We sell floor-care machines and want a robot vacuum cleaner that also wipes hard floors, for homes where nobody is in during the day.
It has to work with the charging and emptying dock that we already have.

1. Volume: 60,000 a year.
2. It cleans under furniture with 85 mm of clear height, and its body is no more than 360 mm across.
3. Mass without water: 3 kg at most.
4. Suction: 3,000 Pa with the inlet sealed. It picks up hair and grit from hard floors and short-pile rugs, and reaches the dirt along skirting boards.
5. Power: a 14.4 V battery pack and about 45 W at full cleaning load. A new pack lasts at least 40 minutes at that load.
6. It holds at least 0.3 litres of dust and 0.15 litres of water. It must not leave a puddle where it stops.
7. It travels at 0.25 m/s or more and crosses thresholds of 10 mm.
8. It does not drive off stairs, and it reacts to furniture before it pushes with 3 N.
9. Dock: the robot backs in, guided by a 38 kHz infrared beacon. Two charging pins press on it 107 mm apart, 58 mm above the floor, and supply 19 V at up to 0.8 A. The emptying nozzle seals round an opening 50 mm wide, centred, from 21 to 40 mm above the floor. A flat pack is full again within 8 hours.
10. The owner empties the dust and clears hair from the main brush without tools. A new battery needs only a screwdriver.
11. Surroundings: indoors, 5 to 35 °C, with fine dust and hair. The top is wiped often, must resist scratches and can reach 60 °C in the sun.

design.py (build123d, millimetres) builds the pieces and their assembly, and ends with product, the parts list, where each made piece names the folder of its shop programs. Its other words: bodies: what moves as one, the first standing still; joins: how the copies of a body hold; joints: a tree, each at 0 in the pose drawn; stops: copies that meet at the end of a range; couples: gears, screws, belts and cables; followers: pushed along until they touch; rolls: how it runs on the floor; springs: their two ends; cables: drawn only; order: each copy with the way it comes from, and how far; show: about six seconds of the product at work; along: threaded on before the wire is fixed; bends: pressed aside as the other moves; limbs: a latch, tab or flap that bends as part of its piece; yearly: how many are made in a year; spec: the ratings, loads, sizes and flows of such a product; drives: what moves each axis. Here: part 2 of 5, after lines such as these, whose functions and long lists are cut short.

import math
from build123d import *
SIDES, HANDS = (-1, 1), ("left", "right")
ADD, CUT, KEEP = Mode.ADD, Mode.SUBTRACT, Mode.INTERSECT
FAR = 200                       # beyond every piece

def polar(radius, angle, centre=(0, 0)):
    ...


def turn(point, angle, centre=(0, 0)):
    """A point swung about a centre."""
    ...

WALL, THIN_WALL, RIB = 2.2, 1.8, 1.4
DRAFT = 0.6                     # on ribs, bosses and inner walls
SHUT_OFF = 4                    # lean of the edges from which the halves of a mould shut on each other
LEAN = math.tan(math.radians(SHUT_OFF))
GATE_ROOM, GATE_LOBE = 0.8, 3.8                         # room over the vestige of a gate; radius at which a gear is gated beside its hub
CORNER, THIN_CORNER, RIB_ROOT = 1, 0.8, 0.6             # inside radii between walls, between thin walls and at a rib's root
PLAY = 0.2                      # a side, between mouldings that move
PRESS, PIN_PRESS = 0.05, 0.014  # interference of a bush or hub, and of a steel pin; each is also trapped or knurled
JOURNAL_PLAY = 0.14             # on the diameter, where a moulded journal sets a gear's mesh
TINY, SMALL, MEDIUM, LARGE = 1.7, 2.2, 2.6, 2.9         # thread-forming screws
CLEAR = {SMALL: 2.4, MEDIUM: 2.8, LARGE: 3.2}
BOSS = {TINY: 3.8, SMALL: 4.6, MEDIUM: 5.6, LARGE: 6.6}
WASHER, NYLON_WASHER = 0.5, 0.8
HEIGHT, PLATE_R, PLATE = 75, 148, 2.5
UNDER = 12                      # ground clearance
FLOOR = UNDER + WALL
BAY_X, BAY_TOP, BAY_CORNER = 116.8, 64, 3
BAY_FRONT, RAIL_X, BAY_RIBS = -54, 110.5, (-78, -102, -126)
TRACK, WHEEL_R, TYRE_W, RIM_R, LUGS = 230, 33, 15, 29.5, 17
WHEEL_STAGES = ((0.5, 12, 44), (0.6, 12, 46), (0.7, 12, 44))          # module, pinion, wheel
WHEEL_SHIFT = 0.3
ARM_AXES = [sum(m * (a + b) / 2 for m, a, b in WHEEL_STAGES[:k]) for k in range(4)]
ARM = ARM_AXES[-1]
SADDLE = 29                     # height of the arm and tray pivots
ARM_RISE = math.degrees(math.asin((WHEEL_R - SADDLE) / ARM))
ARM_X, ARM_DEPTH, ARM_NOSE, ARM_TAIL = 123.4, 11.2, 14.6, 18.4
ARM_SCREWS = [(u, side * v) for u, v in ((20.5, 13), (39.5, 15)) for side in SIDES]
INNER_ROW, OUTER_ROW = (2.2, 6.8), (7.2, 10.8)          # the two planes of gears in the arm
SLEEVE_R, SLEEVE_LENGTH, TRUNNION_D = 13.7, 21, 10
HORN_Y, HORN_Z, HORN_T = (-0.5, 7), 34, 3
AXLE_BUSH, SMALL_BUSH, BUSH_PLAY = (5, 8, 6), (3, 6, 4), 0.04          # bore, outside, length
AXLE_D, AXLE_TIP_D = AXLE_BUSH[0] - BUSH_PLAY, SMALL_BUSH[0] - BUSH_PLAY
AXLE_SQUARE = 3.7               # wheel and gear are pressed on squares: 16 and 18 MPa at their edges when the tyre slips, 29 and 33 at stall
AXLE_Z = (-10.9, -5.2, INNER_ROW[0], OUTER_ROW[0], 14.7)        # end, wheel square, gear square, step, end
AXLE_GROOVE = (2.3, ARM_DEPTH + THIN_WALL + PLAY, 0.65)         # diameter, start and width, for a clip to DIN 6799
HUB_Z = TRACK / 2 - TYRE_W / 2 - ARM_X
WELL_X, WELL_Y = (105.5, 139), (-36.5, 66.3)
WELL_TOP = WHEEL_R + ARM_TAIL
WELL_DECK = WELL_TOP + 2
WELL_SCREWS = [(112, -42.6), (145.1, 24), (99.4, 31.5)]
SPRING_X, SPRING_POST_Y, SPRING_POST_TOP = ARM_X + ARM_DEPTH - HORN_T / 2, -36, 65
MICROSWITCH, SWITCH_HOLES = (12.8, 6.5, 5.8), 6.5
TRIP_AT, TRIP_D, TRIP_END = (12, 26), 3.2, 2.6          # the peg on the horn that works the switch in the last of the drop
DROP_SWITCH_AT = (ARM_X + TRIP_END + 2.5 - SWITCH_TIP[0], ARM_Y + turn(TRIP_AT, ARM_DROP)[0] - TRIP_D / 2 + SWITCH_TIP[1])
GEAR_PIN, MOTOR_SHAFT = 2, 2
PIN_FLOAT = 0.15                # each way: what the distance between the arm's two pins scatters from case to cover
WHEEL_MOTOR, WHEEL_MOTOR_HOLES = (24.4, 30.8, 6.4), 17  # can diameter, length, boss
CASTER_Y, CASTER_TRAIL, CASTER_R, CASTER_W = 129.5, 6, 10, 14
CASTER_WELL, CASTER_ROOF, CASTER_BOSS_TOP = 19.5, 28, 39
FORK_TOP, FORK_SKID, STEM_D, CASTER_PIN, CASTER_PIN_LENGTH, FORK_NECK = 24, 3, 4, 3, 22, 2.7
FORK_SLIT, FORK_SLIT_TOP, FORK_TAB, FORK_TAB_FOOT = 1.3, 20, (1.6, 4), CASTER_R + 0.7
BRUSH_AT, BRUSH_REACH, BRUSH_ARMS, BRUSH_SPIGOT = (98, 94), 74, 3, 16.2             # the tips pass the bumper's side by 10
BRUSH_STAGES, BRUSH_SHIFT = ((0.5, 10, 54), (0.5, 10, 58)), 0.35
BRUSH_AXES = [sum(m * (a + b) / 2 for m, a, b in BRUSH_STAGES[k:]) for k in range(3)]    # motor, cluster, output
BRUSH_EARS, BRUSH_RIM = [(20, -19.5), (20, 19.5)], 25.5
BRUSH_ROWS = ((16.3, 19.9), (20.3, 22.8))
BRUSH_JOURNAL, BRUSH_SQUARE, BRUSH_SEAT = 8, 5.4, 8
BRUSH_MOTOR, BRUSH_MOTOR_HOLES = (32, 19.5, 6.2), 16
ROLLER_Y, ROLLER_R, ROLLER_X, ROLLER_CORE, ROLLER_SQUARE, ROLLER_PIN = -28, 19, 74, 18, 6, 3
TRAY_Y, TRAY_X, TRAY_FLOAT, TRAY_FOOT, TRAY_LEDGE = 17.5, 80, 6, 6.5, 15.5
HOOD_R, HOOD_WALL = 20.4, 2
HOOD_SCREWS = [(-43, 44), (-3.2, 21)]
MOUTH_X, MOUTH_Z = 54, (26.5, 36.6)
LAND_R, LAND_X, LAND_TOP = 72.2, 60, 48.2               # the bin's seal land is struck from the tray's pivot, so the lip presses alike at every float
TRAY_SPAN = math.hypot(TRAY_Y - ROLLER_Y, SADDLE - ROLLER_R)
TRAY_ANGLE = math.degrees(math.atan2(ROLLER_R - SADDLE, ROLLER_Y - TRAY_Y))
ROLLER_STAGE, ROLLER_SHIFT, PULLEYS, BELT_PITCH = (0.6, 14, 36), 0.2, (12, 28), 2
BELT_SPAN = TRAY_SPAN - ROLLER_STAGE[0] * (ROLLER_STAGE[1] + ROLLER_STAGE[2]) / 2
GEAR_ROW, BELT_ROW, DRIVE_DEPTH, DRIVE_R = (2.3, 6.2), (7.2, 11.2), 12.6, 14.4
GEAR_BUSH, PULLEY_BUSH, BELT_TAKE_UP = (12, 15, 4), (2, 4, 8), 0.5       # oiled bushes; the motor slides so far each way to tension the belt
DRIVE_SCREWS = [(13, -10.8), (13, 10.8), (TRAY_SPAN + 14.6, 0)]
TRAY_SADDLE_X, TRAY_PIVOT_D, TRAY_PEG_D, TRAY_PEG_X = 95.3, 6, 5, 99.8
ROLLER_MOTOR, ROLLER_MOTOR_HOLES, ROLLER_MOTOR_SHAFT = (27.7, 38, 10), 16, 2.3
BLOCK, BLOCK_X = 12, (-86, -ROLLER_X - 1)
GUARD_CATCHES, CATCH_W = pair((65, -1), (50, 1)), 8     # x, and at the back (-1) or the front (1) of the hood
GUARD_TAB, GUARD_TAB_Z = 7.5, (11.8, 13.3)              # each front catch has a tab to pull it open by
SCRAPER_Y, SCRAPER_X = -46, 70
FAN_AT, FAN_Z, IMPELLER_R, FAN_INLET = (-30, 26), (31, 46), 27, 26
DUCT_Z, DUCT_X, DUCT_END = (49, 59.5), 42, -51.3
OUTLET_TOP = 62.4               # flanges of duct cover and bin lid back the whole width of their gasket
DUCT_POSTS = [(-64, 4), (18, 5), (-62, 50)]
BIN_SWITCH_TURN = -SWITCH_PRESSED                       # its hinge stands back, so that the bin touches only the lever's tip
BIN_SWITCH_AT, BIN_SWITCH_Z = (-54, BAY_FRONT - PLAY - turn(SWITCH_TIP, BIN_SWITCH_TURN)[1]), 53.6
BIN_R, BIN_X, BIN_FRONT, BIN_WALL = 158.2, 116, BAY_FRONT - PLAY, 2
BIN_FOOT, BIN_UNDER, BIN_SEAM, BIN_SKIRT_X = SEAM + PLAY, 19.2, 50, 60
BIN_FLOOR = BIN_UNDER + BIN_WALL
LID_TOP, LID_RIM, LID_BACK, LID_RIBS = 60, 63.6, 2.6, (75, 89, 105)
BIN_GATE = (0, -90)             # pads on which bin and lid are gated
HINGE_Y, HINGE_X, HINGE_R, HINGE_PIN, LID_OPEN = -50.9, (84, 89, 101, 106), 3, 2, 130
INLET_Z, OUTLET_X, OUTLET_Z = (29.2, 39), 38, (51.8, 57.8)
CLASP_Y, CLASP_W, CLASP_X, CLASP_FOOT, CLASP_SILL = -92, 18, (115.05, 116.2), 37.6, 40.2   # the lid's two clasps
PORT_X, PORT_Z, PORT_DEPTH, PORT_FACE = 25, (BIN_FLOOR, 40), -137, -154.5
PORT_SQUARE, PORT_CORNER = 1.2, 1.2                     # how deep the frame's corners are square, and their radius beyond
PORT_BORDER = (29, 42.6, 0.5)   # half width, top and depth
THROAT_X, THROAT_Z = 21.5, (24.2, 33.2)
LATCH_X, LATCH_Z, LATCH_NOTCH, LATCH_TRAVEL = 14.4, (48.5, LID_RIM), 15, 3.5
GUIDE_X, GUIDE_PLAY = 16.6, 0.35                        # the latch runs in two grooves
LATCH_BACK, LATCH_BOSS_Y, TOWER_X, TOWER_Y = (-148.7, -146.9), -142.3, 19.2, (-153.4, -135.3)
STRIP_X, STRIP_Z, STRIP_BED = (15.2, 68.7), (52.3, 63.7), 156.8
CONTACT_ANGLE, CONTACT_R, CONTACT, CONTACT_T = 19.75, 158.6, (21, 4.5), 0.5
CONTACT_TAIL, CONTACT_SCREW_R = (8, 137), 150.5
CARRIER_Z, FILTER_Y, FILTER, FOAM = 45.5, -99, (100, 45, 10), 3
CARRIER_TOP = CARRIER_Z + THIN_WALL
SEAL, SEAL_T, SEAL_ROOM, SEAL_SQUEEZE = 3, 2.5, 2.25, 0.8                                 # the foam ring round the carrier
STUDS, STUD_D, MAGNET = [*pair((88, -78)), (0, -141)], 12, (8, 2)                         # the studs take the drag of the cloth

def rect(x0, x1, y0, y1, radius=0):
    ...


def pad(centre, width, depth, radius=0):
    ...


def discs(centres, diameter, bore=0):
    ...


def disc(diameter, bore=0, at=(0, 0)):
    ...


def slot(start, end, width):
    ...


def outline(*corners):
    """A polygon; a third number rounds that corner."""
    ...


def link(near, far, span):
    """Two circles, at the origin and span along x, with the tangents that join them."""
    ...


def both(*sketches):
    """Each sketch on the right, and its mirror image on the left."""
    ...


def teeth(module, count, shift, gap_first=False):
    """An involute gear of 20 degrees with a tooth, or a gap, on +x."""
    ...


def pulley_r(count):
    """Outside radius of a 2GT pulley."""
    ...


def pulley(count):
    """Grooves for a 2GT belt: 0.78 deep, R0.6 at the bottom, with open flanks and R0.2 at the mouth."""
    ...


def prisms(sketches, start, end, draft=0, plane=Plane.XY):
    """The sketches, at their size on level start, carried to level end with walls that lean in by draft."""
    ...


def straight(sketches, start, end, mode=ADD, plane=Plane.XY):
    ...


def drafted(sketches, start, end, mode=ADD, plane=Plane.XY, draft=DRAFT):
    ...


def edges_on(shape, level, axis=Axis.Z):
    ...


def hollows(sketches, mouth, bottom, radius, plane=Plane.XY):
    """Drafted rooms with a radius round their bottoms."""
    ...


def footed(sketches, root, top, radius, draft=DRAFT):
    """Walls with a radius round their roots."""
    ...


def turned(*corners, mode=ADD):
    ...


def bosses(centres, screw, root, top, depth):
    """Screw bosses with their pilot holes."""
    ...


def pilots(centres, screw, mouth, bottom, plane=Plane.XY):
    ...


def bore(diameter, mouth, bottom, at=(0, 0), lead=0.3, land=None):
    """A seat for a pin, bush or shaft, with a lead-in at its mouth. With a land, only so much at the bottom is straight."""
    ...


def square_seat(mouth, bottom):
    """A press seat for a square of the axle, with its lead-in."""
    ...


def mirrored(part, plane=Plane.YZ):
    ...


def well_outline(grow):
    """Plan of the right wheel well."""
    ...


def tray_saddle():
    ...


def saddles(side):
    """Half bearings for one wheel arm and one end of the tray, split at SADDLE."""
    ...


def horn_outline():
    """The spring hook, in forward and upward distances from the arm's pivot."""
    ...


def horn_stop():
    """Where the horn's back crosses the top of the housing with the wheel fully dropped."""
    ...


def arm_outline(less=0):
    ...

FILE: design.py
def make_left_arm_case():
    pins, axle = [(u, 0) for u in ARM_AXES[1:3]], (ARM, 0)
    with BuildPart() as case:
        drafted(arm_outline(), ARM_DEPTH, 0)
        add(hollows(arm_outline(THIN_WALL), ARM_DEPTH, THIN_WALL, THIN_CORNER), mode=CUT)
        straight(outline(*(turn((-y, z), -ARM_RISE) for y, z in horn_outline())) - arm_outline(1), ARM_DEPTH - HORN_T, ARM_DEPTH)
        ear, trip = (turn((-y, z), -ARM_RISE) for y, z in ((HORN_Y[1] - 3, TRIP_AT[1] - 6), TRIP_AT))
        straight(slot(ear, trip, TRIP_D + 1.6), ARM_DEPTH - HORN_T, ARM_DEPTH)
        drafted(disc(TRIP_D + 0.1, at=trip), ARM_DEPTH - HORN_T, TRIP_END, draft=1)
        # Sleeve round the motor: the arm's inner journal
        shoulder = WELL_X[0] + PLAY - ARM_X
        drafted(disc(2 * ARM_NOSE - 0.3), 0, shoulder)
        drafted(disc(2 * SLEEVE_R), shoulder, -SLEEVE_LENGTH, draft=1)
        add(hollows(disc(WHEEL_MOTOR[0] + 0.7), -SLEEVE_LENGTH, 0, THIN_CORNER), mode=CUT)
        straight([disc(WHEEL_MOTOR[2] + 0.1), discs([(0, side * WHEEL_MOTOR_HOLES / 2) for side in SIDES], 3.2)], 0, THIN_WALL, CUT)
        # Seats for the gear pins and the axle bush, screw bosses
        straight(discs(pins, 5), THIN_WALL, INNER_ROW[0] - 0.1)
        straight(disc(5, at=pins[1]), 0, -0.7)
        straight(gate_track(pins[0]), THIN_WALL, INNER_ROW[0] - GATE_ROOM, CUT)
        for pin in pins:
            bore(GEAR_PIN - PIN_PRESS, INNER_ROW[0] - 0.1, 0.3, pin)
        add(footed(disc(12, at=axle), 0, AXLE_Z[1] + PLAY, THIN_CORNER))
        straight(disc(9, at=axle), THIN_WALL, INNER_ROW[0] - PLAY)
        bore(AXLE_BUSH[1] - PRESS, AXLE_Z[1] + PLAY, AXLE_Z[1] + PLAY + AXLE_BUSH[2], axle, land=2.8)
        straight(disc(AXLE_D + 0.6, at=axle), 1, INNER_ROW[0], CUT)
        drafted(discs(ARM_SCREWS, BOSS[SMALL] - 0.1), THIN_WALL, ARM_DEPTH)
        pilots(ARM_SCREWS, SMALL, ARM_DEPTH, 3)
    return case.part


def make_right_arm_case():
    return mirrored(make_left_arm_case(), Plane.XZ)


def make_arm_cover():
    pins, axle, top = [(u, 0) for u in ARM_AXES[1:3]], (ARM, 0), ARM_DEPTH + THIN_WALL
    shoulder = WELL_X[1] - PLAY - ARM_X
    with BuildPart() as cover:
        straight(arm_outline(), ARM_DEPTH, top)
        # A lap inside the case's rim keeps hair out
        lap = arm_outline(THIN_WALL + 0.1) - arm_outline(THIN_WALL + 1.1) - rect(12, 46, -FAR, FAR)
        straight(lap, ARM_DEPTH, ARM_DEPTH - 1.2)
        drafted(disc(13), top, shoulder, draft=2)
        drafted(disc(TRUNNION_D), shoulder, shoulder + 3, draft=1)
        drafted(disc(TRUNNION_D - 3.6), shoulder + 3, top, CUT)
        straight(discs(pins, 5), OUTER_ROW[1] + 0.1, top + 0.7)
        straight(gate_track(pins[1]), ARM_DEPTH, OUTER_ROW[1] + GATE_ROOM, CUT)
        # The second pin locates the cover; the first is pressed between the flanks of a slot along the arm, which bear the tooth forces
        mouth, length, width = OUTER_ROW[1] + 0.1, GEAR_PIN + 2 * PIN_FLOAT, GEAR_PIN - PIN_PRESS
        bore(width, mouth, top - 0.4, pins[1])
        straight(pad(pins[0], length, width, 0.5), mouth, top - 0.4, CUT)
        drafted(pad(pins[0], length + 0.6, width + 0.6, 0.8), mouth, mouth + 0.4, CUT, draft=45)
        # The bush takes the thrust; its boss stands back from the gate on the wheel gear's hub
        drafted(disc(9.4, at=axle), ARM_DEPTH, OUTER_ROW[0] + GATE_ROOM)
        bore(SMALL_BUSH[1] - PRESS, OUTER_ROW[0] + GATE_ROOM, OUTER_ROW[0] + PLAY + SMALL_BUSH[2], axle, land=2.8)
        straight([discs(ARM_SCREWS, CLEAR[SMALL]), disc(SMALL_BUSH[0] + 0.4, at=axle)], ARM_DEPTH, top, CUT)
    return cover.part


def pinion(stage, shift, low, high):
    with BuildPart() as gear:
        straight(teeth(stage[0], stage[1], shift), low, high)
        bore(MOTOR_SHAFT - PRESS, low, high, lead=0.2)
    return gear.part


def web(stage, hub, face, depth):
    """Cores a wheel out between its hub and its rim."""
    module, _, count = stage
    straight(disc(module * (count - 3) - 3, hub), face, face + depth, CUT)


def gate_lobe(floor, face):
    """Carries the gate of a cluster gear, clear of the hub's thrust face."""
    straight(slot((0, 0), (GATE_LOBE, 0), 2.4), floor, face)


def gate_track(pin):
    """The ring round a pin's boss that the gate of its gear sweeps."""
    return disc(2 * GATE_LOBE + 2.4, 5, at=pin)


def make_wheel_pinion():
    return pinion(WHEEL_STAGES[0], WHEEL_SHIFT, INNER_ROW[0], INNER_ROW[1] - 0.4)


def make_first_cluster():
    driven, driving = WHEEL_STAGES[:2]
    with BuildPart() as gear:
        straight(teeth(driven[0], driven[2], -WHEEL_SHIFT, True), INNER_ROW[0] + 0.6, INNER_ROW[0] + 3.6)
        web(driven, 5, INNER_ROW[0] + 0.6, 1.2)
        straight(disc(5), INNER_ROW[0], INNER_ROW[0] + 0.6)
        gate_lobe(INNER_ROW[0] + 1.8, INNER_ROW[0])
        straight(teeth(driving[0], driving[1], WHEEL_SHIFT), INNER_ROW[0] + 3.6, OUTER_ROW[1])
        bore(GEAR_PIN + 0.1, INNER_ROW[0], OUTER_ROW[1], lead=0.2)
    return gear.part


def make_second_cluster():
    driven, driving = WHEEL_STAGES[1:]
    with BuildPart() as gear:
        straight(teeth(driven[0], driven[2], -WHEEL_SHIFT, True), OUTER_ROW[0], OUTER_ROW[1] - 0.3)
        web(driven, 5, OUTER_ROW[1] - 0.3, -1.5)
        straight(disc(5), OUTER_ROW[1] - 0.3, OUTER_ROW[1])
        gate_lobe(OUTER_ROW[1] - 1.8, OUTER_ROW[1])
        straight(teeth(driving[0], driving[1], WHEEL_SHIFT), INNER_ROW[0], OUTER_ROW[0])
        bore(GEAR_PIN + 0.1, INNER_ROW[0], OUTER_ROW[1], lead=0.2)
    return gear.part


def make_wheel_gear():
    stage = WHEEL_STAGES[2]
    with BuildPart() as gear:
        straight(teeth(stage[0], stage[2], -WHEEL_SHIFT, True), INNER_ROW[0], INNER_ROW[1])
        web(stage, 9, INNER_ROW[0], 1.3)
        web(stage, 9, INNER_ROW[1], -1.3)
        straight(disc(9), INNER_ROW[1], OUTER_ROW[0])
        square_seat(INNER_ROW[0], OUTER_ROW[0])
    return gear.part


AXLE_TAP, AXLE_TAP_DEPTH, AXLE_DRILL, AXLE_DRILL_DEPTH, AXLE_CHAMFER = 2.5, 4.8, 2.05, 6, 0.3
AXLE_POINT = AXLE_DRILL / 2 / math.tan(math.radians(70))


def make_axle():
    end, wheel, gear, step, tip = AXLE_Z
    r, small, c = AXLE_D / 2, AXLE_TIP_D / 2, AXLE_CHAMFER
    with BuildPart() as axle:
        turned((AXLE_TAP / 2, end), (r - c, end), (r, end + c), (r, step), (small, step), (small, tip - c), (small - c, tip), (0, tip),
               (0, end + AXLE_DRILL_DEPTH + AXLE_POINT), (AXLE_DRILL / 2, end + AXLE_DRILL_DEPTH), (AXLE_DRILL / 2, end + AXLE_TAP_DEPTH), (AXLE_TAP / 2, end + AXLE_TAP_DEPTH))
        for start, stop in ((end, wheel), (gear, step)):
            straight(disc(AXLE_D + 2) - pad((0, 0), AXLE_SQUARE, AXLE_SQUARE), start, stop, CUT)
        straight(disc(AXLE_D, AXLE_GROOVE[0]), AXLE_GROOVE[1], AXLE_GROOVE[1] + AXLE_GROOVE[2], CUT)
    return axle.part


HUB_WEB, CROWN = (3, AXLE_Z[0] - HUB_Z), 0.25


def make_wheel_hub():
    low, high = HUB_WEB
    with BuildPart() as hub:
        turned((0, low), (RIM_R - 2, low, CORNER), (RIM_R - 1.9, 0), (RIM_R - CROWN, 0), (RIM_R, TYRE_W / 2), (RIM_R - CROWN, TYRE_W),
               (RIM_R - 1.7, TYRE_W), (RIM_R - 2, high, CORNER), (0, high))
        drafted(disc(9.8), high, AXLE_Z[1] - HUB_Z, draft=1.5)
        drafted(disc(16.6, 12.9), high, TYRE_W - 1, draft=1)    # labyrinth round the bush boss
        drafted([Rot(0, 0, 60 * k) * rect(7.5, RIM_R - 1, -RIB / 2, RIB / 2) for k in range(6)], high, TYRE_W - 3)
        square_seat(AXLE_Z[1] - HUB_Z, high)
        straight(disc(AXLE_TAP + 0.2), low, high, CUT)
    return hub.part


def make_tyre():
    with BuildPart() as tyre:
        turned((RIM_R - CROWN, 0), (WHEEL_R - 0.9, 0), (WHEEL_R - 0.08, 0.9), (WHEEL_R, TYRE_W / 2), (WHEEL_R - 0.08, TYRE_W - 0.9),
               (WHEEL_R - 0.9, TYRE_W), (RIM_R - CROWN, TYRE_W), (RIM_R, TYRE_W / 2))
        # The gaps run straight across, and are wide enough for a threshold's square edge to reach their bottom
        gaps = [Rot(0, 0, 360 * k / LUGS) * rect(WHEEL_R - 2.5, WHEEL_R + 1, -2.5, 2.5) for k in range(LUGS)]
        for face in (0, TYRE_W):
            drafted(gaps, TYRE_W / 2, face, CUT, draft=-DRAFT)
    return tyre.part


def switch_holes(centre, angle=0):
    """Where a microswitch's screw and its peg stand."""
    return [polar(side * SWITCH_HOLES / 2, angle, centre) for side in SIDES]


def mudguard(grow, foot):
    """The room over the tyre or, grown by its wall, the outside of the arch."""
    drum = prisms(disc(2 * (WHEEL_R + 1.3 + grow), at=(0, WHEEL_R)), 0, FAR, plane=Plane.YZ)[0]
    arch = (drum & prisms(rect(WELL_X[0] + 0.5 - grow, ARM_X + 0.1 + grow, -FAR, FAR), foot, HEIGHT, DRAFT)[0]).solid()
    return arch.fillet(THIN_CORNER + grow, arch.edges().filter_by(GeomType.ELLIPSE))


def make_right_housing():
    """Caps the pivots of the wheel arm and the tray, and stops both."""
    peg_top = turn((ROLLER_Y, ROLLER_R), -TRAY_FLOAT, (TRAY_Y, SADDLE))
    eave = rect(TRAY_SADDLE_X - 0.5, WELL_X[0], ROLLER_Y - 6, WELL_SCREWS[2][1], 2)
    with BuildPart() as housing:
        straight([well_outline(WALL), discs(WELL_SCREWS, 9.4), eave, disc(9, at=(SPRING_X, SPRING_POST_Y))], WELL_TOP, WELL_DECK)
        drafted(well_outline(WALL), WELL_TOP, SADDLE)
        add(footed(well_outline(WALL), WELL_TOP, SADDLE, CORNER)[0] & prisms(eave, WELL_TOP, SADDLE)[0])
        room = prisms(well_outline(0), WELL_TOP, SADDLE, -DRAFT)[0]
        add(room.fillet(CORNER, edges_on(room, WELL_TOP)), mode=CUT)
        drafted([tray_saddle(), discs(WELL_SCREWS, 9.4)], WELL_TOP, SADDLE)
        drafted(disc(4.4, at=(TRAY_PEG_X, peg_top[0])), WELL_TOP, peg_top[1] + TRAY_PEG_D / 2)
        saddles(1)
        # The mudguard keeps dirt out of the body and stiffens the deck that the arm bears on
        add(mudguard(THIN_WALL, WELL_TOP))
        fillet(edges_on(housing, WELL_DECK).filter_by(lambda edge: abs(edge.center().Y) < WHEEL_R and WELL_X[0] - 2 < edge.center().X < ARM_X + 3), CORNER)
        add(mudguard(0, WELL_TOP - CORNER), mode=CUT)
        slot_end = WELL_Y[1] - 0.3
        straight([rect(SPRING_X - 2.5, SPRING_X + 2.5, horn_stop(), slot_end), rect(ARM_X + TRIP_END - 0.8, SPRING_X, slot_end - 8.5, slot_end)], WELL_TOP - CORNER, WELL_DECK, CUT)
        drafted(discs(WELL_SCREWS, 6), WELL_DECK, SADDLE + 2, CUT)
        straight(discs(WELL_SCREWS, CLEAR[MEDIUM]), SADDLE, SADDLE + 2, CUT)
        bosses([(SPRING_X, SPRING_POST_Y)], MEDIUM, WELL_DECK, SPRING_POST_TOP, 9)
        screw, peg = switch_holes(DROP_SWITCH_AT)
        straight(disc(1.9, at=peg), WELL_DECK, WELL_DECK + 3)
        drafted(disc(BOSS[TINY], at=screw), WELL_TOP, WELL_TOP - 4.2)
        pilots([screw], TINY, WELL_DECK, WELL_TOP - 3)
    return housing.part


def make_left_housing():
    return mirrored(make_right_housing())


# Caster

FORK_CHEEK = CASTER_W / 2 + 0.4
STEM_HEAD, STEM_GROOVE, STEM_TOP = (7, 1.2), (3.2, CASTER_BOSS_TOP + 0.1, CASTER_BOSS_TOP + 0.75), CASTER_BOSS_TOP + 2.5


def fork_seat():
    """Side view of the keyhole that the roller's pin snaps into, so that the roller pulls out for cleaning."""
    y, neck = -CASTER_TRAIL, FORK_NECK / 2
    mouth = outline((y - neck, CASTER_R), (y - neck, CASTER_R - 1.6), (y - neck - 0.6, 0), (y + neck + 0.6, 0), (y + neck, CASTER_R - 1.6), (y + neck, CASTER_R))
    return disc(CASTER_PIN, at=(y, CASTER_R)) + mouth


def make_caster_fork():
    r, under, axle = CASTER_WELL - 1.2, FORK_TOP - 2, (-CASTER_TRAIL, CASTER_R)
    with BuildPart() as fork:
        turned((0, FORK_TOP), (r, FORK_TOP), (r, under), (r - 0.15, 13), (r - 1.6, 13), (r - 1.8, under), (0, under))
        # The cheeks run forward as skids that lift the nose over a threshold
        cheek = outline((axle[0] - 7.5, under), (axle[0] - 3.4, FORK_SKID, 3), (axle[0] + 6.5, FORK_SKID, 3), (15.2, 13), (15.2, under))
        for side in SIDES:
            add(prisms(cheek, side * 5, side * 12, plane=Plane.YZ)[0] & prisms(pad((side * (FORK_CHEEK + 1.05), 0), 2.3, 60), under, 0, DRAFT)[0])
        drafted(disc(8.6), FORK_TOP, CASTER_ROOF - NYLON_WASHER)
        bore(STEM_D - PRESS, under, CASTER_ROOF - NYLON_WASHER)
        straight(fork_seat(), -12, 12, CUT, Plane.YZ)
        # A slit over each keyhole lets its rear jaw spring, and a tab beyond each end of the pin keeps it from walking out
        add(hollows(pad((0, axle[0]), 24, FORK_SLIT), CASTER_R, FORK_SLIT_TOP, 0.5), mode=CUT)
        drafted(both(pad((CASTER_PIN_LENGTH / 2 + PLAY + FORK_TAB[0] / 2, axle[0]), *FORK_TAB)), under, FORK_TAB_FOOT)
    return fork.part


def make_caster_roller():
    half = CASTER_W / 2
    with BuildPart() as roller:
        turned((0, -half), (CASTER_R - 1.4, -half, 0.6), (CASTER_R - 0.04, -2.5), (CASTER_R, 0), (CASTER_R - 0.04, 2.5), (CASTER_R - 1.4, half, 0.6), (0, half))
        for side in SIDES:
            drafted(disc(14.4, 6.2), side * half, side, CUT)
        bore(CASTER_PIN + 0.1, half, -half)
    return roller.part


def make_caster_stem():
    (head, height), (groove, low, high), under, r = STEM_HEAD, STEM_GROOVE, FORK_TOP - 2, STEM_D / 2
    with BuildPart() as stem:
        turned((0, under - height), (head / 2, under - height, 0.3), (head / 2, under), (r, under), (r, low), (groove / 2, low),
               (groove / 2, high), (r, high), (r, STEM_TOP - 0.4), (r - 0.4, STEM_TOP), (0, STEM_TOP))
    return stem.part

# Side brushes. The motor lies along the unit's own +x from the output

def brush_outline(less=0):
    return link(17.6 - less, 15.6 - less, BRUSH_AXES[0])


def make_brush_case():
    floor, pin = FLOOR + THIN_WALL, (BRUSH_AXES[1], 0)
    with BuildPart() as case:
        drafted(brush_outline(), BRUSH_RIM, FLOOR)
        straight(slot(*BRUSH_EARS, 7.2), BRUSH_RIM - 2, BRUSH_RIM)
        drafted(brush_outline(THIN_WALL), BRUSH_RIM, floor, CUT)
        straight([disc(12), disc(4.4, at=pin)], floor, BRUSH_ROWS[0][0] - 0.1)
        straight(disc(BRUSH_SPIGOT), FLOOR, UNDER + 0.5)
        bore(BRUSH_JOURNAL + JOURNAL_PLAY, BRUSH_ROWS[0][0] - 0.1, UNDER)
        bore(GEAR_PIN - PIN_PRESS, BRUSH_ROWS[0][0] - 0.1, FLOOR, pin)
        straight(discs(BRUSH_EARS, CLEAR[MEDIUM]), BRUSH_RIM - 2, BRUSH_RIM, CUT)
    return case.part


def make_brush_lid():
    top, motor, pin = BRUSH_RIM + THIN_WALL, (BRUSH_AXES[0], 0), (BRUSH_AXES[1], 0)
    with BuildPart() as lid:
        straight([brush_outline(), slot(*BRUSH_EARS, 7.2)], BRUSH_RIM, top)
        straight(brush_outline(THIN_WALL + 0.1) - brush_outline(THIN_WALL + 1.1), BRUSH_RIM, BRUSH_RIM - 1.2)
        straight([disc(5, at=pin), disc(8.4)], BRUSH_RIM, BRUSH_ROWS[1][1] + 0.4)
        bore(GEAR_PIN - PIN_PRESS, BRUSH_ROWS[1][1] + 0.4, top - 1.05, pin)
        bore(5 + JOURNAL_PLAY, BRUSH_ROWS[1][1] + 0.4, top - 1.1)
        straight(disc(3), top - 1.1, top, CUT)          # room for the gate on the end of the journal
        straight([disc(BRUSH_MOTOR[2] + 0.1, at=motor), discs(BRUSH_EARS, CLEAR[MEDIUM]),
                  discs([(motor[0], side * BRUSH_MOTOR_HOLES / 2) for side in SIDES], 2.2)], BRUSH_RIM, top, CUT)
    return lid.part


def make_brush_pinion():
    return pinion(BRUSH_STAGES[0], BRUSH_SHIFT, BRUSH_ROWS[1][0] - 0.5, BRUSH_ROWS[1][1] + 1)


def make_brush_cluster():
    (driven, driving), (low, high) = BRUSH_STAGES, BRUSH_ROWS
    with BuildPart() as gear:
        straight(teeth(driven[0], driven[2], -BRUSH_SHIFT, True), *high)
        web(driven, 5, high[1], -1)
        straight(disc(5), high[1], high[1] + 0.3)
        gate_lobe(high[1] - 1, high[1] + 0.3)
        straight(teeth(driving[0], driving[1], BRUSH_SHIFT), low[0], high[0])
        bore(GEAR_PIN + 0.1, high[1] + 0.3, low[0], lead=0.2)
    return gear.part


def make_brush_gear():
    stage, (low, high) = BRUSH_STAGES[1], BRUSH_ROWS[0]
    with BuildPart() as gear:
        straight(teeth(stage[0], stage[2], -BRUSH_SHIFT, True), low, high)
        web(stage, BRUSH_JOURNAL, high, -1.7)
        straight(disc(5), high, BRUSH_RIM + 0.5)
        straight(disc(BRUSH_JOURNAL), low, UNDER - 0.5)
        straight(pad((0, 0), BRUSH_SQUARE, BRUSH_SQUARE), UNDER - 0.5, BRUSH_SEAT)
        pilots([(0, 0)], MEDIUM, BRUSH_SEAT, high)
    return gear.part


TUFT_ROOT, TUFT_W, TUFT_Z = (12, 20), 3, (5, 7.6)


def make_brush_hub():
    arms = [Rot(0, 0, 360 * k / BRUSH_ARMS) for k in range(BRUSH_ARMS)]
    with BuildPart() as hub:
        turned((0, BRUSH_SEAT - 1.6), (3.2, BRUSH_SEAT - 1.6), (3.4, TUFT_Z[0] - 1), (5.4, TUFT_Z[0] - 1), (7, TUFT_Z[0]), (10.5, TUFT_Z[0]),
               (10.4, UNDER - 0.5), (8.8, UNDER - 0.5), (8.6, 7.4), (5.6, 7.4), (5.4, UNDER - 0.5), (0, UNDER - 0.5))
        drafted([arm * rect(9.5, TUFT_ROOT[1], -3, 3) for arm in arms], TUFT_Z[0], TUFT_Z[1] + 1.3)
        straight([arm * pad((sum(TUFT_ROOT) / 2 - 1, 0), TUFT_ROOT[1] - TUFT_ROOT[0] - 2 + PLAY, TUFT_W + PLAY) for arm in arms], TUFT_Z[0], TUFT_Z[1], CUT)
        straight(pad((0, 0), BRUSH_SQUARE + PLAY, BRUSH_SQUARE + PLAY), BRUSH_SEAT, UNDER, CUT)
        straight(disc(CLEAR[MEDIUM]), 0, BRUSH_SEAT, CUT)
    return hub.part


def make_tuft():
    """A bundle of nylon bristles with its welded root."""
    inner, outer = TUFT_ROOT[0], TUFT_ROOT[1] - 2
    with BuildPart() as tuft:
        straight(rect(inner, outer, -TUFT_W / 2, TUFT_W / 2), TUFT_Z[0] - 2, TUFT_Z[1])
        strand = outline((outer - 3, TUFT_Z[0] - 2), (BRUSH_REACH - 4, 0), (BRUSH_REACH, 0), (BRUSH_REACH, 0.9), (outer, TUFT_Z[0] - 0.1), (outer - 3, TUFT_Z[0] - 0.1))
        for fan in (-6, -3, 0, 3, 6):
            straight(strand, -0.5, 0.5, plane=Plane(Pos(inner, fan / 12) * Rot(0, 0, fan) * Pos(-inner, 0) * Plane.XZ.location))
    return tuft.part


# Roller tray. Its side plates are drawn in the side view, with z pointing to the right

def on_drive(*points):
    """Points given along and across the line from the motor to the roller."""
    return [turn((TRAY_Y + u, SADDLE + v), TRAY_ANGLE, (TRAY_Y, SADDLE)) for u, v in points]


def drive_outline(less=0):
    return Pos(TRAY_Y, SADDLE) * Rot(0, 0, TRAY_ANGLE) * link(DRIVE_R - less, DRIVE_R - less, TRAY_SPAN)


def hood_room(less=0):
    r, top = HOOD_R - less, ROLLER_R + HOOD_R - less
    return outline((ROLLER_Y - r - 0.3, TRAY_FOOT), (ROLLER_Y + r + 0.3, TRAY_FOOT), (ROLLER_Y + r - 0.1, top, r - 0.5), (ROLLER_Y - r + 0.1, top, 3))


def hood_outline():
    r, top = HOOD_R + HOOD_WALL, ROLLER_R + HOOD_R + HOOD_WALL
    return outline((ROLLER_Y - r, TRAY_FOOT), (ROLLER_Y + r, TRAY_FOOT), (ROLLER_Y + r + 0.1, TRAY_LEDGE), (ROLLER_Y + r - 0.2, top, r - 0.6),
                   (ROLLER_Y - r + 0.2, top, 1), (ROLLER_Y - r - 0.1, TRAY_LEDGE))


def hood_lugs():
    (top_y, top_z), (nose_y, nose_z), r = *HOOD_SCREWS, BOSS[MEDIUM] / 2
    return [outline((top_y - r - 0.1, top_z - 4), (top_y + r + 0.1, top_z - 4), (top_y + r, top_z + r, 2.5), (top_y - r, top_z + r, 2.5)),
            outline((nose_y - 3.5, TRAY_LEDGE), (nose_y + r + 0.1, TRAY_LEDGE), (nose_y + r, nose_z + r, 2.5), (nose_y - 4.4, nose_z + r))]


LEDGE, MOUTH = 0.9, rect(-MOUTH_X, MOUTH_X, *MOUTH_Z, 2)
HOOD_BACK = ROLLER_Y - HOOD_R - HOOD_WALL


def make_hood():
    r = HOOD_R + HOOD_WALL
    with BuildPart() as hood:
        straight(hood_outline(), -TRAY_X, TRAY_X, plane=Plane.YZ)
        # A ledge for each catch of the guard, between two stops that keep guard and roller in place along their axis
        section = lambda way, *corners: outline(*((ROLLER_Y + way * (r + out), TRAY_LEDGE + up) for out, up in (*corners, (0, -2.6), (-1, -2.6))))
        for x, way in GUARD_CATCHES:
            straight(section(way, (-1, 0), (0.1 + LEDGE, 0), (0.1 + LEDGE, -0.6)), x - CATCH_W / 2 - 1, x + CATCH_W / 2 + 1, plane=Plane.YZ)
            for end in SIDES:
                stop = section(way, (-1, 2.4), (1.9, 2.4), (2, 0), (2, -0.6))
                straight(stop, x + end * (CATCH_W / 2 + 0.1), x + end * (CATCH_W / 2 + 1.5), plane=Plane.YZ)
        for side in SIDES:
            lugs = prisms(hood_lugs(), side * TRAY_X, side * (TRAY_X - 12), plane=Plane.YZ)
            add([lug & prisms(rect(side * (TRAY_X - 9), side * FAR, -FAR, FAR), 0, HEIGHT, DRAFT)[0] for lug in lugs])
            pilots(HOOD_SCREWS, MEDIUM, side * TRAY_X, side * (TRAY_X - 7), Plane.YZ)
        straight(hood_room(), -TRAY_X, TRAY_X, CUT, Plane.YZ)
        straight(MOUTH, -HOOD_BACK - 3, FAR, CUT, Plane.XZ)
    return hood.part


def side_plate(arm):
    """The plate that closes an end of the hood, with its arm to the pivot."""
    (top_y, top_z), _ = HOOD_SCREWS
    return [hood_outline(), disc(8, at=(top_y, top_z)), arm]


def hood_spigot():
    return (hood_room(0.1) - hood_room(1.1)) & rect(-FAR, FAR, ROLLER_R + 8, FAR)


def pivot_and_peg(face, side):
    """The tray's pivot and its stop peg, on a plate whose outer face lies at level face."""
    pivot, shoulder = (TRAY_Y, SADDLE), side * (TRAY_SADDLE_X - TRAY_X - PLAY)
    drafted(disc(10, at=pivot), face, shoulder)
    drafted(disc(TRAY_PIVOT_D, at=pivot), shoulder, shoulder + side * 4)
    drafted(disc(TRAY_PEG_D + 0.06, at=(ROLLER_Y, ROLLER_R)), side * 14, side * (TRAY_PEG_X - TRAY_X + 2.2))


def make_drive_case():
    cluster, roller = on_drive((BELT_SPAN, 0), (TRAY_SPAN, 0))
    with BuildPart() as case:
        straight(side_plate(drive_outline()), 0, 2)
        straight(hood_spigot(), 0, -1.5)
        drafted(drive_outline() - drive_outline(THIN_WALL + 0.1), 2, DRIVE_DEPTH, draft=1.2)
        drafted(discs(on_drive(*DRIVE_SCREWS), BOSS[SMALL] + 0.2), 2, DRIVE_DEPTH)
        pilots(on_drive(*DRIVE_SCREWS), SMALL, DRIVE_DEPTH, 4)
        straight([disc(5.6, at=cluster), disc(GEAR_BUSH[1] + 4, at=roller)], 2, GEAR_ROW[0] - 0.1)
        drafted(disc(GEAR_BUSH[1] + 4, at=roller), 0, -3, draft=1)
        straight(disc(5, at=cluster), 0, -1.2)
        bore(GEAR_PIN - PIN_PRESS, GEAR_ROW[0] - 0.1, 0, cluster)
        bore(GEAR_BUSH[1] - PRESS, GEAR_ROW[0] - 0.1, GEAR_ROW[0] - 0.1 - GEAR_BUSH[2], roller)
        straight(disc(GEAR_BUSH[0] + 0.4, at=roller), 0, -3, CUT)
        take_up = lambda across, width: slot(*on_drive((-BELT_TAKE_UP, across), (BELT_TAKE_UP, across)), width)
        straight([take_up(0, ROLLER_MOTOR[2] + 0.1), *(take_up(side * ROLLER_MOTOR_HOLES / 2, 2.7) for side in SIDES), discs(HOOD_SCREWS, CLEAR[MEDIUM])], 0, 2, CUT)
    return case.part


def make_drive_cover():
    (cluster, roller), top = on_drive((BELT_SPAN, 0), (TRAY_SPAN, 0)), DRIVE_DEPTH + 1.6
    with BuildPart() as cover:
        straight([drive_outline(), discs(on_drive(*DRIVE_SCREWS), BOSS[SMALL] + 1.2)], DRIVE_DEPTH, top)
        pivot_and_peg(top, 1)
        drafted(disc(3, at=(TRAY_Y, SADDLE)), DRIVE_DEPTH, top + 3, CUT, draft=1.5)
        straight(disc(6.6, at=(TRAY_Y, SADDLE)), DRIVE_DEPTH, BELT_ROW[1] + 1.1 + GATE_ROOM, CUT)      # room for the gate on the motor pulley
        straight(disc(5, at=cluster), BELT_ROW[1] + 0.4, top + 1)
        bore(GEAR_PIN - PIN_PRESS, BELT_ROW[1] + 0.4, top, cluster)
        drafted(disc(8.6, at=roller), DRIVE_DEPTH, GEAR_ROW[1] + 1.2)
        bore(5 + PLAY, GEAR_ROW[1] + 1.2, DRIVE_DEPTH, roller)
        straight(discs(on_drive(*DRIVE_SCREWS), CLEAR[SMALL]), DRIVE_DEPTH, top, CUT)
    return cover.part


def block_pocket():
    return rect(ROLLER_Y - BLOCK / 2 - 0.2, ROLLER_Y + BLOCK / 2 + 0.2, 0, ROLLER_R + BLOCK / 2 + 0.2)


def block_mouth():
    """The open side of the bearing block's pocket leans."""
    side = outline((0, 0), (TRAY_FOOT, 0), (TRAY_FOOT, -2), (TRAY_FOOT + 12 * LEAN, -14), (0, -14))
    return prisms(side, ROLLER_Y - BLOCK, ROLLER_Y + BLOCK, plane=Plane.YZ)[0]


def make_tray_cheek():
    arm = Pos(TRAY_Y, SADDLE) * Rot(0, 0, TRAY_ANGLE) * link(8, 11, TRAY_SPAN - 12)
    with BuildPart() as cheek:
        straight(side_plate(arm), 0, -2)
        straight(hood_spigot(), 0, 1.5)
        drafted(rect(ROLLER_Y - BLOCK / 2 - 2, ROLLER_Y + BLOCK / 2 + 2, TRAY_FOOT, ROLLER_R + BLOCK / 2 + 2), -2, -14)
        drafted(Pos(TRAY_Y, SADDLE) * Rot(0, 0, TRAY_ANGLE) * rect(4, TRAY_SPAN - 7, -2.4, -1), -2, -8)
        pivot_and_peg(-2, -1)
        drafted(block_pocket(), 0, -12, CUT)
        add(block_mouth(), mode=CUT)
        drafted(disc(6, at=(TRAY_Y, SADDLE)), 0, -13, CUT)
        straight(discs(HOOD_SCREWS, CLEAR[MEDIUM]), 0, -2, CUT)
    return cheek.part


def make_motor_pulley():
    low, high = BELT_ROW
    with BuildPart() as wheel:
        straight(pulley(PULLEYS[0]), low - 1.5, high + PLAY)
        straight(disc(2 * pulley_r(PULLEYS[0]) + 3), high + PLAY, high + 1.1)
        bore(ROLLER_MOTOR_SHAFT - PRESS, low - 1.5, high + 1.1, lead=0.2)
    return wheel.part


def make_cluster_pulley():
    low, high = BELT_ROW
    with BuildPart() as wheel:
        straight(teeth(*ROLLER_STAGE[:2], ROLLER_SHIFT), GEAR_ROW[0], low - 1)
        straight(disc(2 * pulley_r(PULLEYS[1]) + 2.4), low - 1, low - 0.1)
        straight(pulley(PULLEYS[1]), low - 0.1, high + 0.3)
        straight(disc(13, PULLEY_BUSH[1] + 3), high + 0.3, low + 1.3, CUT)
        bore(PULLEY_BUSH[1] - PRESS, GEAR_ROW[0], high + 0.3, lead=0.2)
    return wheel.part


def make_roller_gear():
    mouth = ROLLER_X + 1 - TRAY_X
    with BuildPart() as gear:
        straight(teeth(ROLLER_STAGE[0], ROLLER_STAGE[2], -ROLLER_SHIFT, True), GEAR_ROW[0], GEAR_ROW[1] - 0.3)
        straight(disc(GEAR_BUSH[0] - JOURNAL_PLAY), GEAR_ROW[0], mouth)
        straight(disc(7.6), GEAR_ROW[1] - 0.3, GEAR_ROW[1] + 1)
        straight(disc(5), GEAR_ROW[1] + 1, DRIVE_DEPTH - GATE_ROOM)
        drafted(pad((0, 0), ROLLER_SQUARE + 0.3, ROLLER_SQUARE + 0.3), mouth, GEAR_ROW[0] + 1.5, CUT)
    return gear.part


def make_belt():
    with BuildPart() as belt:
        small, large = (pulley_r(count) for count in PULLEYS)
        straight(link(small + 0.65, large + 0.65, BELT_SPAN) - link(small, large, BELT_SPAN), *BELT_ROW)
    return belt.part


CORE_END, CORE_BORE, BLADE_T = ROLLER_X - 2, 14.6, 1


def make_roller_core():
    """A tube along z with two grooves for the rubber blades."""
    r = ROLLER_CORE / 2
    with BuildPart() as core:
        straight(disc(ROLLER_CORE), -CORE_END, CORE_END)
        straight([pad((0, way * (r + 0.9)), BLADE_T + 2.4, 3) for way in SIDES], -CORE_END, CORE_END)
        straight([pad((0, way * (r + 2)), BLADE_T, 4) for way in SIDES], -CORE_END, CORE_END, CUT)
        for side in SIDES:
            add(hollows(disc(CORE_BORE), side * CORE_END, side, CORNER), mode=CUT)
    return core.part


def roller_cap():
    """Flange on z = 0 to 2, spigot into the core below it."""
    straight(disc(30), 0, 2)
    drafted(disc(CORE_BORE - 0.1, CORE_BORE - 3.1), 0, -5)


def make_drive_cap():
    with BuildPart() as cap:
        roller_cap()
        drafted(pad((0, 0), ROLLER_SQUARE, ROLLER_SQUARE, 0.3), 2, 7.5)
        drafted(disc(2.8), 0, 5.8, CUT)
    return cap.part


def make_idle_cap():
    with BuildPart() as cap:
        roller_cap()
        drafted(disc(6.6), 0, -7)
        bore(ROLLER_PIN - 2 * PIN_PRESS, 2, -5)
    return cap.part


def make_bristle_row():
    """Nylon tufts on a chevron strip. They are trimmed 0.5 longer, and drawn as the floor bends them"""
    r, count, sweep = ROLLER_CORE / 2, 23, 50
    pitch = (2 * CORE_END - 4) / count
    with BuildPart() as tuft:
        straight(disc(ROLLER_CORE + 2.4, ROLLER_CORE) & rect(0, FAR, -2.4, 2.4), -pitch / 2, pitch / 2)
        with Locations(Pos(r + 0.4, 0, 0) * Rot(0, 90, 0)):
            Cone(1.3, 2.4, math.sqrt(ROLLER_R ** 2 - 2.4 ** 2) - r - 0.4, align=(Align.CENTER, Align.CENTER, Align.MIN))
    with BuildPart() as row:
        add([Rot(0, 0, sweep * (abs(z) / CORE_END - 0.5)) * Pos(0, 0, z) * tuft.part for z in ((k - count // 2) * pitch for k in range(count))])
    return row.part


def make_bearing_block():
    length = BLOCK_X[1] - BLOCK_X[0]
    with BuildPart() as block:
        drafted(pad((0, 0), BLOCK, BLOCK, 1), length, 0)
        bore(SMALL_BUSH[1] - PRESS, length, length - SMALL_BUSH[2])
        drafted(disc(4.4), length - 4, 0, CUT)
        drafted(disc(8.6), 0, length - 6, CUT)
    return block.part


CATCH_FACE, CATCH_T = HOOD_R + HOOD_WALL + 0.1 + LEDGE + 0.1, 1.3


def catch_section(way, *corners):
    """Side view, from corners given outward of a catch's inner face, at the back (-1) or the front (1) of the hood."""
    return outline(*((ROLLER_Y + way * (CATCH_FACE + out), z) for out, z in corners))


def catch_width(x):
    """A catch tapers, and has its full width where it enters between the stops on the hood."""
    low, stops = TRAY_FOOT - WALL, TRAY_LEDGE - 1.5
    return prisms(pad((x, ROLLER_Y), CATCH_W + 2 * (stops - low) * LEAN, 80), low, TRAY_LEDGE + 4, SHUT_OFF)[0]


def catch_window(x, way):
    """The room under a barb, down through the guard."""
    low, high = TRAY_FOOT - WALL, TRAY_LEDGE + 0.3
    section = catch_section(way, (0, low), (-2, low), (-2 + (high - low) * LEAN, high), (0, high))
    return prisms(section, -FAR, FAR, plane=Plane.YZ)[0] & catch_width(x)


def guard_catch(x, way):
    """Its barb holds by a square face. Pulling the tab of a front catch opens it with about 10 N, and swings the guard off the back ones."""
    (low, high), tip = GUARD_TAB_Z, CATCH_T + GUARD_TAB
    tab = [(CATCH_T + 0.06, low), (tip, low), (tip - 0.4, high), (CATCH_T, high)] if way > 0 else []
    barb = [(1.15, TRAY_LEDGE + 3), (0.3, TRAY_LEDGE + 3), (-LEDGE, TRAY_LEDGE + 0.6), (-LEDGE, TRAY_LEDGE), (-0.1, TRAY_LEDGE)]
    section = catch_section(way, (0, TRAY_FOOT), (CATCH_T, TRAY_FOOT), *tab, *barb)
    return prisms(section, -FAR, FAR, plane=Plane.YZ)[0] & catch_width(x)


def make_guard():
    low, half = TRAY_FOOT - WALL, CATCH_FACE + CATCH_T
    with BuildPart() as guard:
        edge = [(half, TRAY_FOOT), (half, low + 1.2), (half - 1.2, low)]
        straight(outline(*((ROLLER_Y + out, z) for out, z in edge), *((ROLLER_Y - out, z) for out, z in reversed(edge))), BLOCK_X[0] - 4, TRAY_X - 0.3, plane=Plane.YZ)
        straight([pad((0, ROLLER_Y), 2 * ROLLER_X + 2, 30.6, 1), pad((0, SCRAPER_Y), 2 * SCRAPER_X + 0.1, BLADE_T + 0.05)], low, TRAY_FOOT, CUT)
        add([catch_window(*catch) for catch in GUARD_CATCHES], mode=CUT)
        add([guard_catch(*catch) for catch in GUARD_CATCHES])
        # The bearing block rests on a rib and is kept in by a tab
        drafted(rect(BLOCK_X[0] - 1, BLOCK_X[1] - 3, ROLLER_Y - 0.9, ROLLER_Y + 0.9), TRAY_FOOT, ROLLER_R - BLOCK / 2)
        drafted(rect(BLOCK_X[0] - 2, BLOCK_X[0] - 0.05, ROLLER_Y - 5, ROLLER_Y + 5), TRAY_FOOT, ROLLER_R + 2)
    return guard.part


# Fan duct

def duct_outline(less=0, mouth=DUCT_END):
    (x, y), r, side = FAN_AT, 22 - less, DUCT_X - less
    return outline((-side, mouth), (side, mouth), (side, -36 - less / 2, 8), (x + r - 10, y + r, 19 - less), (x - r, y + r, 19 - less), (x - r, 0, 20), (-side, -30, 20))


def make_duct():
    low, high = DUCT_Z
    with BuildPart() as duct:
        ears = [slot(post, (FAN_AT[0], post[1] - (post[1] - FAN_AT[1]) * (post[1] > FAN_AT[1])), 8) for post in DUCT_POSTS]
        shelf = rect(2 - DUCT_X, BIN_SWITCH_AT[0] - 8, DUCT_END, BIN_SWITCH_AT[1] + 5)
        straight([duct_outline(), shelf, *ears], low, low + 2)
        drafted(duct_outline(), low + 2, high)
        wall = footed(duct_outline(), low + 2, high, THIN_CORNER)[0]
        add([wall & plan for plan in prisms([shelf, *ears], low + 2, high)])
        room = prisms(duct_outline(2, DUCT_END - 5), low + 2, high, -DRAFT)[0]
        add(room.fillet(CORNER, edges_on(room, low + 2)), mode=CUT)
        straight([disc(FAN_INLET, at=FAN_AT), discs(DUCT_POSTS, CLEAR[MEDIUM])], low, low + 2, CUT)
        screw, peg = switch_holes(BIN_SWITCH_AT, BIN_SWITCH_TURN)
        drafted(discs([screw, peg], BOSS[TINY] + 0.1), low + 2, BIN_SWITCH_Z)
        straight(disc(1.9, at=peg), BIN_SWITCH_Z, BIN_SWITCH_Z + 3)
        pilots([screw], TINY, BIN_SWITCH_Z, low)
    return duct.part


def make_duct_cover():
    high = DUCT_Z[1]
    with BuildPart() as cover:
        straight(duct_outline(), high, high + THIN_WALL)
        straight(duct_outline(2, DUCT_END + 3) - duct_outline(3.1, DUCT_END - 5), high, high - 1.2)
        straight(duct_outline() & rect(-FAR, FAR, DUCT_END, DUCT_END + THIN_WALL), high, OUTLET_TOP)
    return cover.part


# Bin

def bin_outline(less=0, back=None):
    return disc(2 * (BIN_R - (back or less))) & rect(-BIN_X + less, BIN_X - less, -FAR, BIN_FRONT - less, max(3 - less, 0.6))


def bin_room(less):
    """Plan of the dirt chamber at the seam, round the latch tower."""
    return bin_outline(BIN_WALL + less) - rect(-TOWER_X - less, TOWER_X + less, -FAR, TOWER_Y[1] + less)


def clasp_groove(side):
    """Room in the bin's side for a clasp of the lid to swing in."""
    return prisms(rect(CLASP_Y - CLASP_W / 2 - 2.2, CLASP_Y + CLASP_W / 2 + 0.5, CLASP_FOOT - 0.5, BIN_SEAM), side * (CLASP_X[0] - 0.1), side * FAR, plane=Plane.YZ)[0]


def clasp_window(side):
    return prisms(rect(CLASP_Y - 3.5, CLASP_Y + 3.5, CLASP_SILL, BIN_SEAM - 1.5), side * (CLASP_X[0] - 0.5), side * FAR, plane=Plane.YZ)[0]


def port_room():
    """Square at its mouth, with round corners behind the face of the frame."""
    mouth = prisms(rect(-PORT_X, PORT_X, *PORT_Z), BIN_R + 2, -PORT_FACE - PORT_SQUARE - PLAY, DRAFT, Plane.XZ)[0]
    return mouth + hollows(rect(-PORT_X, PORT_X, *PORT_Z, PORT_CORNER), BIN_R + 2, -PORT_DEPTH, THIN_CORNER, Plane.XZ)[0]


def dirt_room():
    """The inside of the tub, rounded at its floor and in its corners."""
    plan = disc(2 * (BIN_R - BIN_WALL)) & rect(-BIN_X + BIN_WALL, BIN_X - BIN_WALL, -FAR, BIN_FRONT - BIN_WALL)
    room = prisms(plan, BIN_SEAM, BIN_FLOOR, DRAFT)[0]
    return room.fillet(CORNER, room.edges() - edges_on(room, BIN_SEAM))


def port_border():
    half, top, depth = PORT_BORDER
    return prisms(rect(-half, half, BIN_UNDER, top), 150, FAR, plane=Plane.XZ)[0] - prisms(disc(2 * (BIN_R - depth)), BIN_SEAM, 0, DRAFT)[0]


def tray_sweep(radius, half):
    """A cylinder about the tray's pivot."""
    return prisms(disc(2 * radius, at=(TRAY_Y, SADDLE)), -half, half, plane=Plane.YZ)[0]


THROAT, OUTLET = rect(-THROAT_X, THROAT_X, *THROAT_Z, 1), rect(-OUTLET_X, OUTLET_X, *OUTLET_Z, 1)
INLET = rect(-MOUTH_X, MOUTH_X, *INLET_Z, 2)
TOWER_FLOOR = PORT_Z[1] + BIN_WALL
NOTCH = rect(-LATCH_NOTCH, LATCH_NOTCH, LATCH_Z[0] - LATCH_TRAVEL, HEIGHT, 2)


def knuckles(spans, way, hole):
    """Hinge knuckles on the front wall, webbed below (-1) or above (1) the seam; the lid's have a tail that stops it"""
    eye = disc(2 * HINGE_R) + outline((0, 0), (0, way * HINGE_R), (BIN_FRONT - 1 - HINGE_Y, way * 5), (BIN_FRONT - 1 - HINGE_Y, 0))
    if way > 0:
        tail = (BIN_FRONT - HINGE_Y - 0.04) / math.cos(math.radians(LID_OPEN))
        eye += outline((0, 0), (tail, 0), (tail - 0.6, 0.8), (1, 2.6))
    for x0, x1 in ((side * a, side * b) for a, b in spans for side in SIDES):
        straight(Pos(HINGE_Y, BIN_SEAM) * (eye - disc(hole)), x0, x1, plane=Plane.YZ)


def latch_well():
    """Plan of the tower's hollow; two ribs stand before the latch's plate and make its grooves."""
    back, front = LATCH_BACK[0] - GUIDE_PLAY, LATCH_BACK[1] + GUIDE_PLAY
    well = rect(-17, 17, back, TOWER_Y[1] - 2) - both(rect(LATCH_NOTCH, FAR, front, front + THIN_WALL))
    return well + (rect(-LATCH_NOTCH, LATCH_NOTCH, -FAR, back + 1) & disc(2 * (BIN_R - BIN_WALL)))


def make_bin():
    back, front = TOWER_Y
    with BuildPart() as body:
        # Ribs under the filter carrier, pads behind the clasps, port box and latch tower
        ribs = both(pad((112, -80), 8, RIB), pad((80, BIN_FRONT - 4), RIB, 6), pad((BIN_SKIRT_X, -144), RIB, 10), pad((BIN_X - 2.4, CLASP_Y), 2, CLASP_W + 6))
        add(footed(ribs, BIN_FLOOR, CARRIER_Z, RIB_ROOT))
        add(footed(rect(-PORT_X - 2.2, PORT_X + 2.2, -BIN_R, PORT_DEPTH + 2.1), BIN_FLOOR, TOWER_FLOOR, THIN_CORNER))
        drafted(rect(-TOWER_X, TOWER_X, -FAR, back + 4), TOWER_FLOOR, BIN_SEAM)
        straight(bin_outline(1), 0, BIN_SEAM, KEEP)
        drafted([rect(-TOWER_X, TOWER_X, LATCH_BACK[0] - 2.3, front), rect(-LATCH_NOTCH - 2, LATCH_NOTCH + 2, back, front - 2)], TOWER_FLOOR, LID_TOP)
        drafted(both(rect(LATCH_NOTCH - 1, TOWER_X, LATCH_BACK[0] - 2.3, LATCH_BACK[1] + 2.2)), TOWER_FLOOR, LID_RIM)
        # Tub, with a skirt at the corners and two rails
        add(prisms(bin_outline(), BIN_SEAM, BIN_UNDER, DRAFT)[0] - dirt_room())
        skirt = bin_outline(0.35) - (disc(2 * BIN_R - 4.7) & rect(-RAIL_X, RAIL_X, -FAR, 0)) - rect(-BIN_SKIRT_X, BIN_SKIRT_X, -FAR, 0)
        straight(skirt, BIN_UNDER, BIN_FOOT)
        drafted(disc(6, at=BIN_GATE), BIN_UNDER, BIN_FOOT)
        # Studs with the magnets that carry the mop tank, and the land for the tray's lip
        drafted(discs(STUDS, STUD_D), BIN_UNDER, BIN_FOOT, draft=3)
        straight(discs(STUDS, MAGNET[0] + 0.1), BIN_FOOT, BIN_FOOT + MAGNET[1], CUT)
        straight(rect(-LAND_X, LAND_X, BIN_FRONT - 1, BIN_FRONT + 3), BIN_UNDER, LAND_TOP)
        add(tray_sweep(LAND_R, LAND_X) & prisms(rect(-FAR, FAR, -FAR, 0), 0, LAND_TOP)[0], mode=CUT)
        # Emptying port with its border, inlet, latch well
        add([port_room(), port_border()], mode=CUT)
        straight(THROAT, -PORT_DEPTH, -PORT_DEPTH - 3, CUT, Plane.XZ)
        straight(INLET, -BIN_FRONT - 3, -BIN_FRONT + 3, CUT, Plane.XZ)
        well = prisms(latch_well(), LID_RIM, TOWER_FLOOR, DRAFT)[0]
        inboard = (well.edges() - edges_on(well, LID_RIM)).filter_by(lambda edge: edge.center().Y > front - 3)
        add(well.fillet(CORNER, inboard), mode=CUT)
        straight(pad((0, LATCH_BACK[1] - 0.6), 4, 2.2), TOWER_FLOOR, TOWER_FLOOR + PLAY - GATE_ROOM, CUT)      # room for the gate under the latch
        straight(NOTCH, 153, FAR, CUT, Plane.XZ)
        bosses([(0, LATCH_BOSS_Y)], SMALL, TOWER_FLOOR, LID_TOP, 8)
        # Barbs for the lid's clasps: 20 degrees going on, 55 coming off
        add([clasp_groove(side) for side in SIDES], mode=CUT)
        barb = outline(*((CLASP_X[0] + out, CLASP_SILL + up) for out, up in ((-0.1, -0.1), (0.6, 0.4), (0.6, 0.8), (-0.1, 2.8))))
        straight(both(barb), -CLASP_Y - 2.5, -CLASP_Y + 2.5, plane=Plane.XZ)
        knuckles((HINGE_X[:2], HINGE_X[2:]), -1, HINGE_PIN - PIN_PRESS)
    return body.part


def strip_outline(grow=0):
    """Rear view of the right contact strip."""
    (x0, x1), (z0, z1) = STRIP_X, STRIP_Z
    r = (z1 - z0) / 2 + grow
    return slot((x0 - 20, (z0 + z1) / 2), (x1 + grow - r, (z0 + z1) / 2), 2 * r) & rect(x0 - 20 * grow, FAR, 0, FAR)


def strip_beds():
    return [bed - prisms(disc(2 * STRIP_BED), 0, HEIGHT)[0] for bed in prisms(both(strip_outline(0.1)), 120, FAR, plane=Plane.XZ)]


CONTACT_SCREWS = [polar(CONTACT_SCREW_R, side * CONTACT_ANGLE - 90) for side in SIDES]


def make_bin_lid():
    under, front = LID_TOP - BIN_WALL, TOWER_Y[1] + 0.5
    with BuildPart() as lid:
        drafted(bin_outline(), BIN_SEAM, LID_RIM)
        # The rim has round ends and ribs behind it; a flange over the outlet backs the gasket
        flange = rect(-DUCT_X - 1, DUCT_X + 1, BIN_FRONT - WALL, FAR)
        dish = prisms(disc(2 * (BIN_R - LID_BACK)) & (rect(-FAR, FAR, -FAR, 0) - flange), LID_RIM, LID_TOP, DRAFT)[0]
        add(dish.fillet(THIN_CORNER, edges_on(dish, LID_TOP).filter_by(lambda edge: edge.center().Y < BIN_FRONT)), mode=CUT)
        straight(rect(-DUCT_X - 2, DUCT_X + 2, BIN_FRONT - 5, 0), OUTLET_TOP, LID_RIM, CUT)
        corner = (BIN_X - BAY_CORNER + PLAY, LID_RIM - BAY_CORNER + PLAY)
        straight(both(rect(corner[0], FAR, corner[1], HEIGHT) - disc(2 * (BAY_CORNER - PLAY), at=corner)), 0, FAR, CUT, Plane.XZ)
        drafted(both(*(pad((x, -math.sqrt((BIN_R - 4.5) ** 2 - x ** 2)), RIB, 7) for x in LID_RIBS)), LID_TOP, LID_RIM)
        room = bin_room(1.6) & rect(-BIN_X + BIN_WALL + 1.6, BIN_X - BIN_WALL - 1.6, -FAR, BIN_FRONT - BIN_WALL - 1.6, 1.5)
        add(hollows(room - rect(-TOWER_X - 2.4, TOWER_X + 2.4, -FAR, front + 1.9), BIN_SEAM, under, CORNER), mode=CUT)
        # A tongue that presses the carrier's seal, and the clasps with their lead-ins
        straight(bin_room(0.5) - bin_room(1.6), BIN_SEAM, CARRIER_TOP + SEAL_T - SEAL_SQUEEZE)
        clasps = both(rect(*CLASP_X, CLASP_Y - CLASP_W / 2, CLASP_Y + CLASP_W / 2))
        drafted(clasps, BIN_SEAM, CLASP_FOOT)
        straight(clasps, BIN_SEAM, BIN_SEAM + 2)
        add([clasp_window(side) for side in SIDES], mode=CUT)
        lead_in = outline((CLASP_X[0], CLASP_FOOT), (CLASP_X[0] + 0.55, CLASP_FOOT), (CLASP_X[0], CLASP_FOOT + 1.5))
        straight(both(lead_in), 0, FAR, CUT, Plane.XZ)
        # Notch round the latch, beds for the strips, gaps for the contacts' tails
        drafted([rect(-TOWER_X - 0.5, TOWER_X + 0.5, -FAR, front) & disc(2 * (BIN_R - LID_BACK) + 0.3), rect(-LATCH_NOTCH, LATCH_NOTCH, -FAR, front - 1)], LID_RIM, BIN_SEAM, CUT)
        add(strip_beds(), mode=CUT)
        drafted([Rot(0, 0, side * CONTACT_ANGLE) * pad((0, -156), CONTACT_NECK + 1, 8) for side in SIDES], LID_RIM, LID_TOP, CUT)
        # Outlet, ribs that hold filter and carrier down, bosses for the contacts
        straight(OUTLET, -BIN_FRONT - 1, -BIN_FRONT + 5, CUT, Plane.XZ)
        drafted(both(pad((FILTER[0] / 2 + 2, FILTER_Y + 14), 10, RIB), pad((FILTER[0] / 2 + 2, FILTER_Y - 14), 10, RIB), pad((100, -80), 10, RIB)), under, CARRIER_TOP)
        drafted(disc(4.4, at=BIN_GATE), LID_TOP, LID_RIM)
        drafted(discs(CONTACT_SCREWS, BOSS[SMALL] + 0.2), under, 52.2)
        pilots(CONTACT_SCREWS, SMALL, LID_TOP, 53.4)
        knuckles([(HINGE_X[1] + PLAY, HINGE_X[2] - PLAY)], 1, HINGE_PIN + PLAY)
    return lid.part
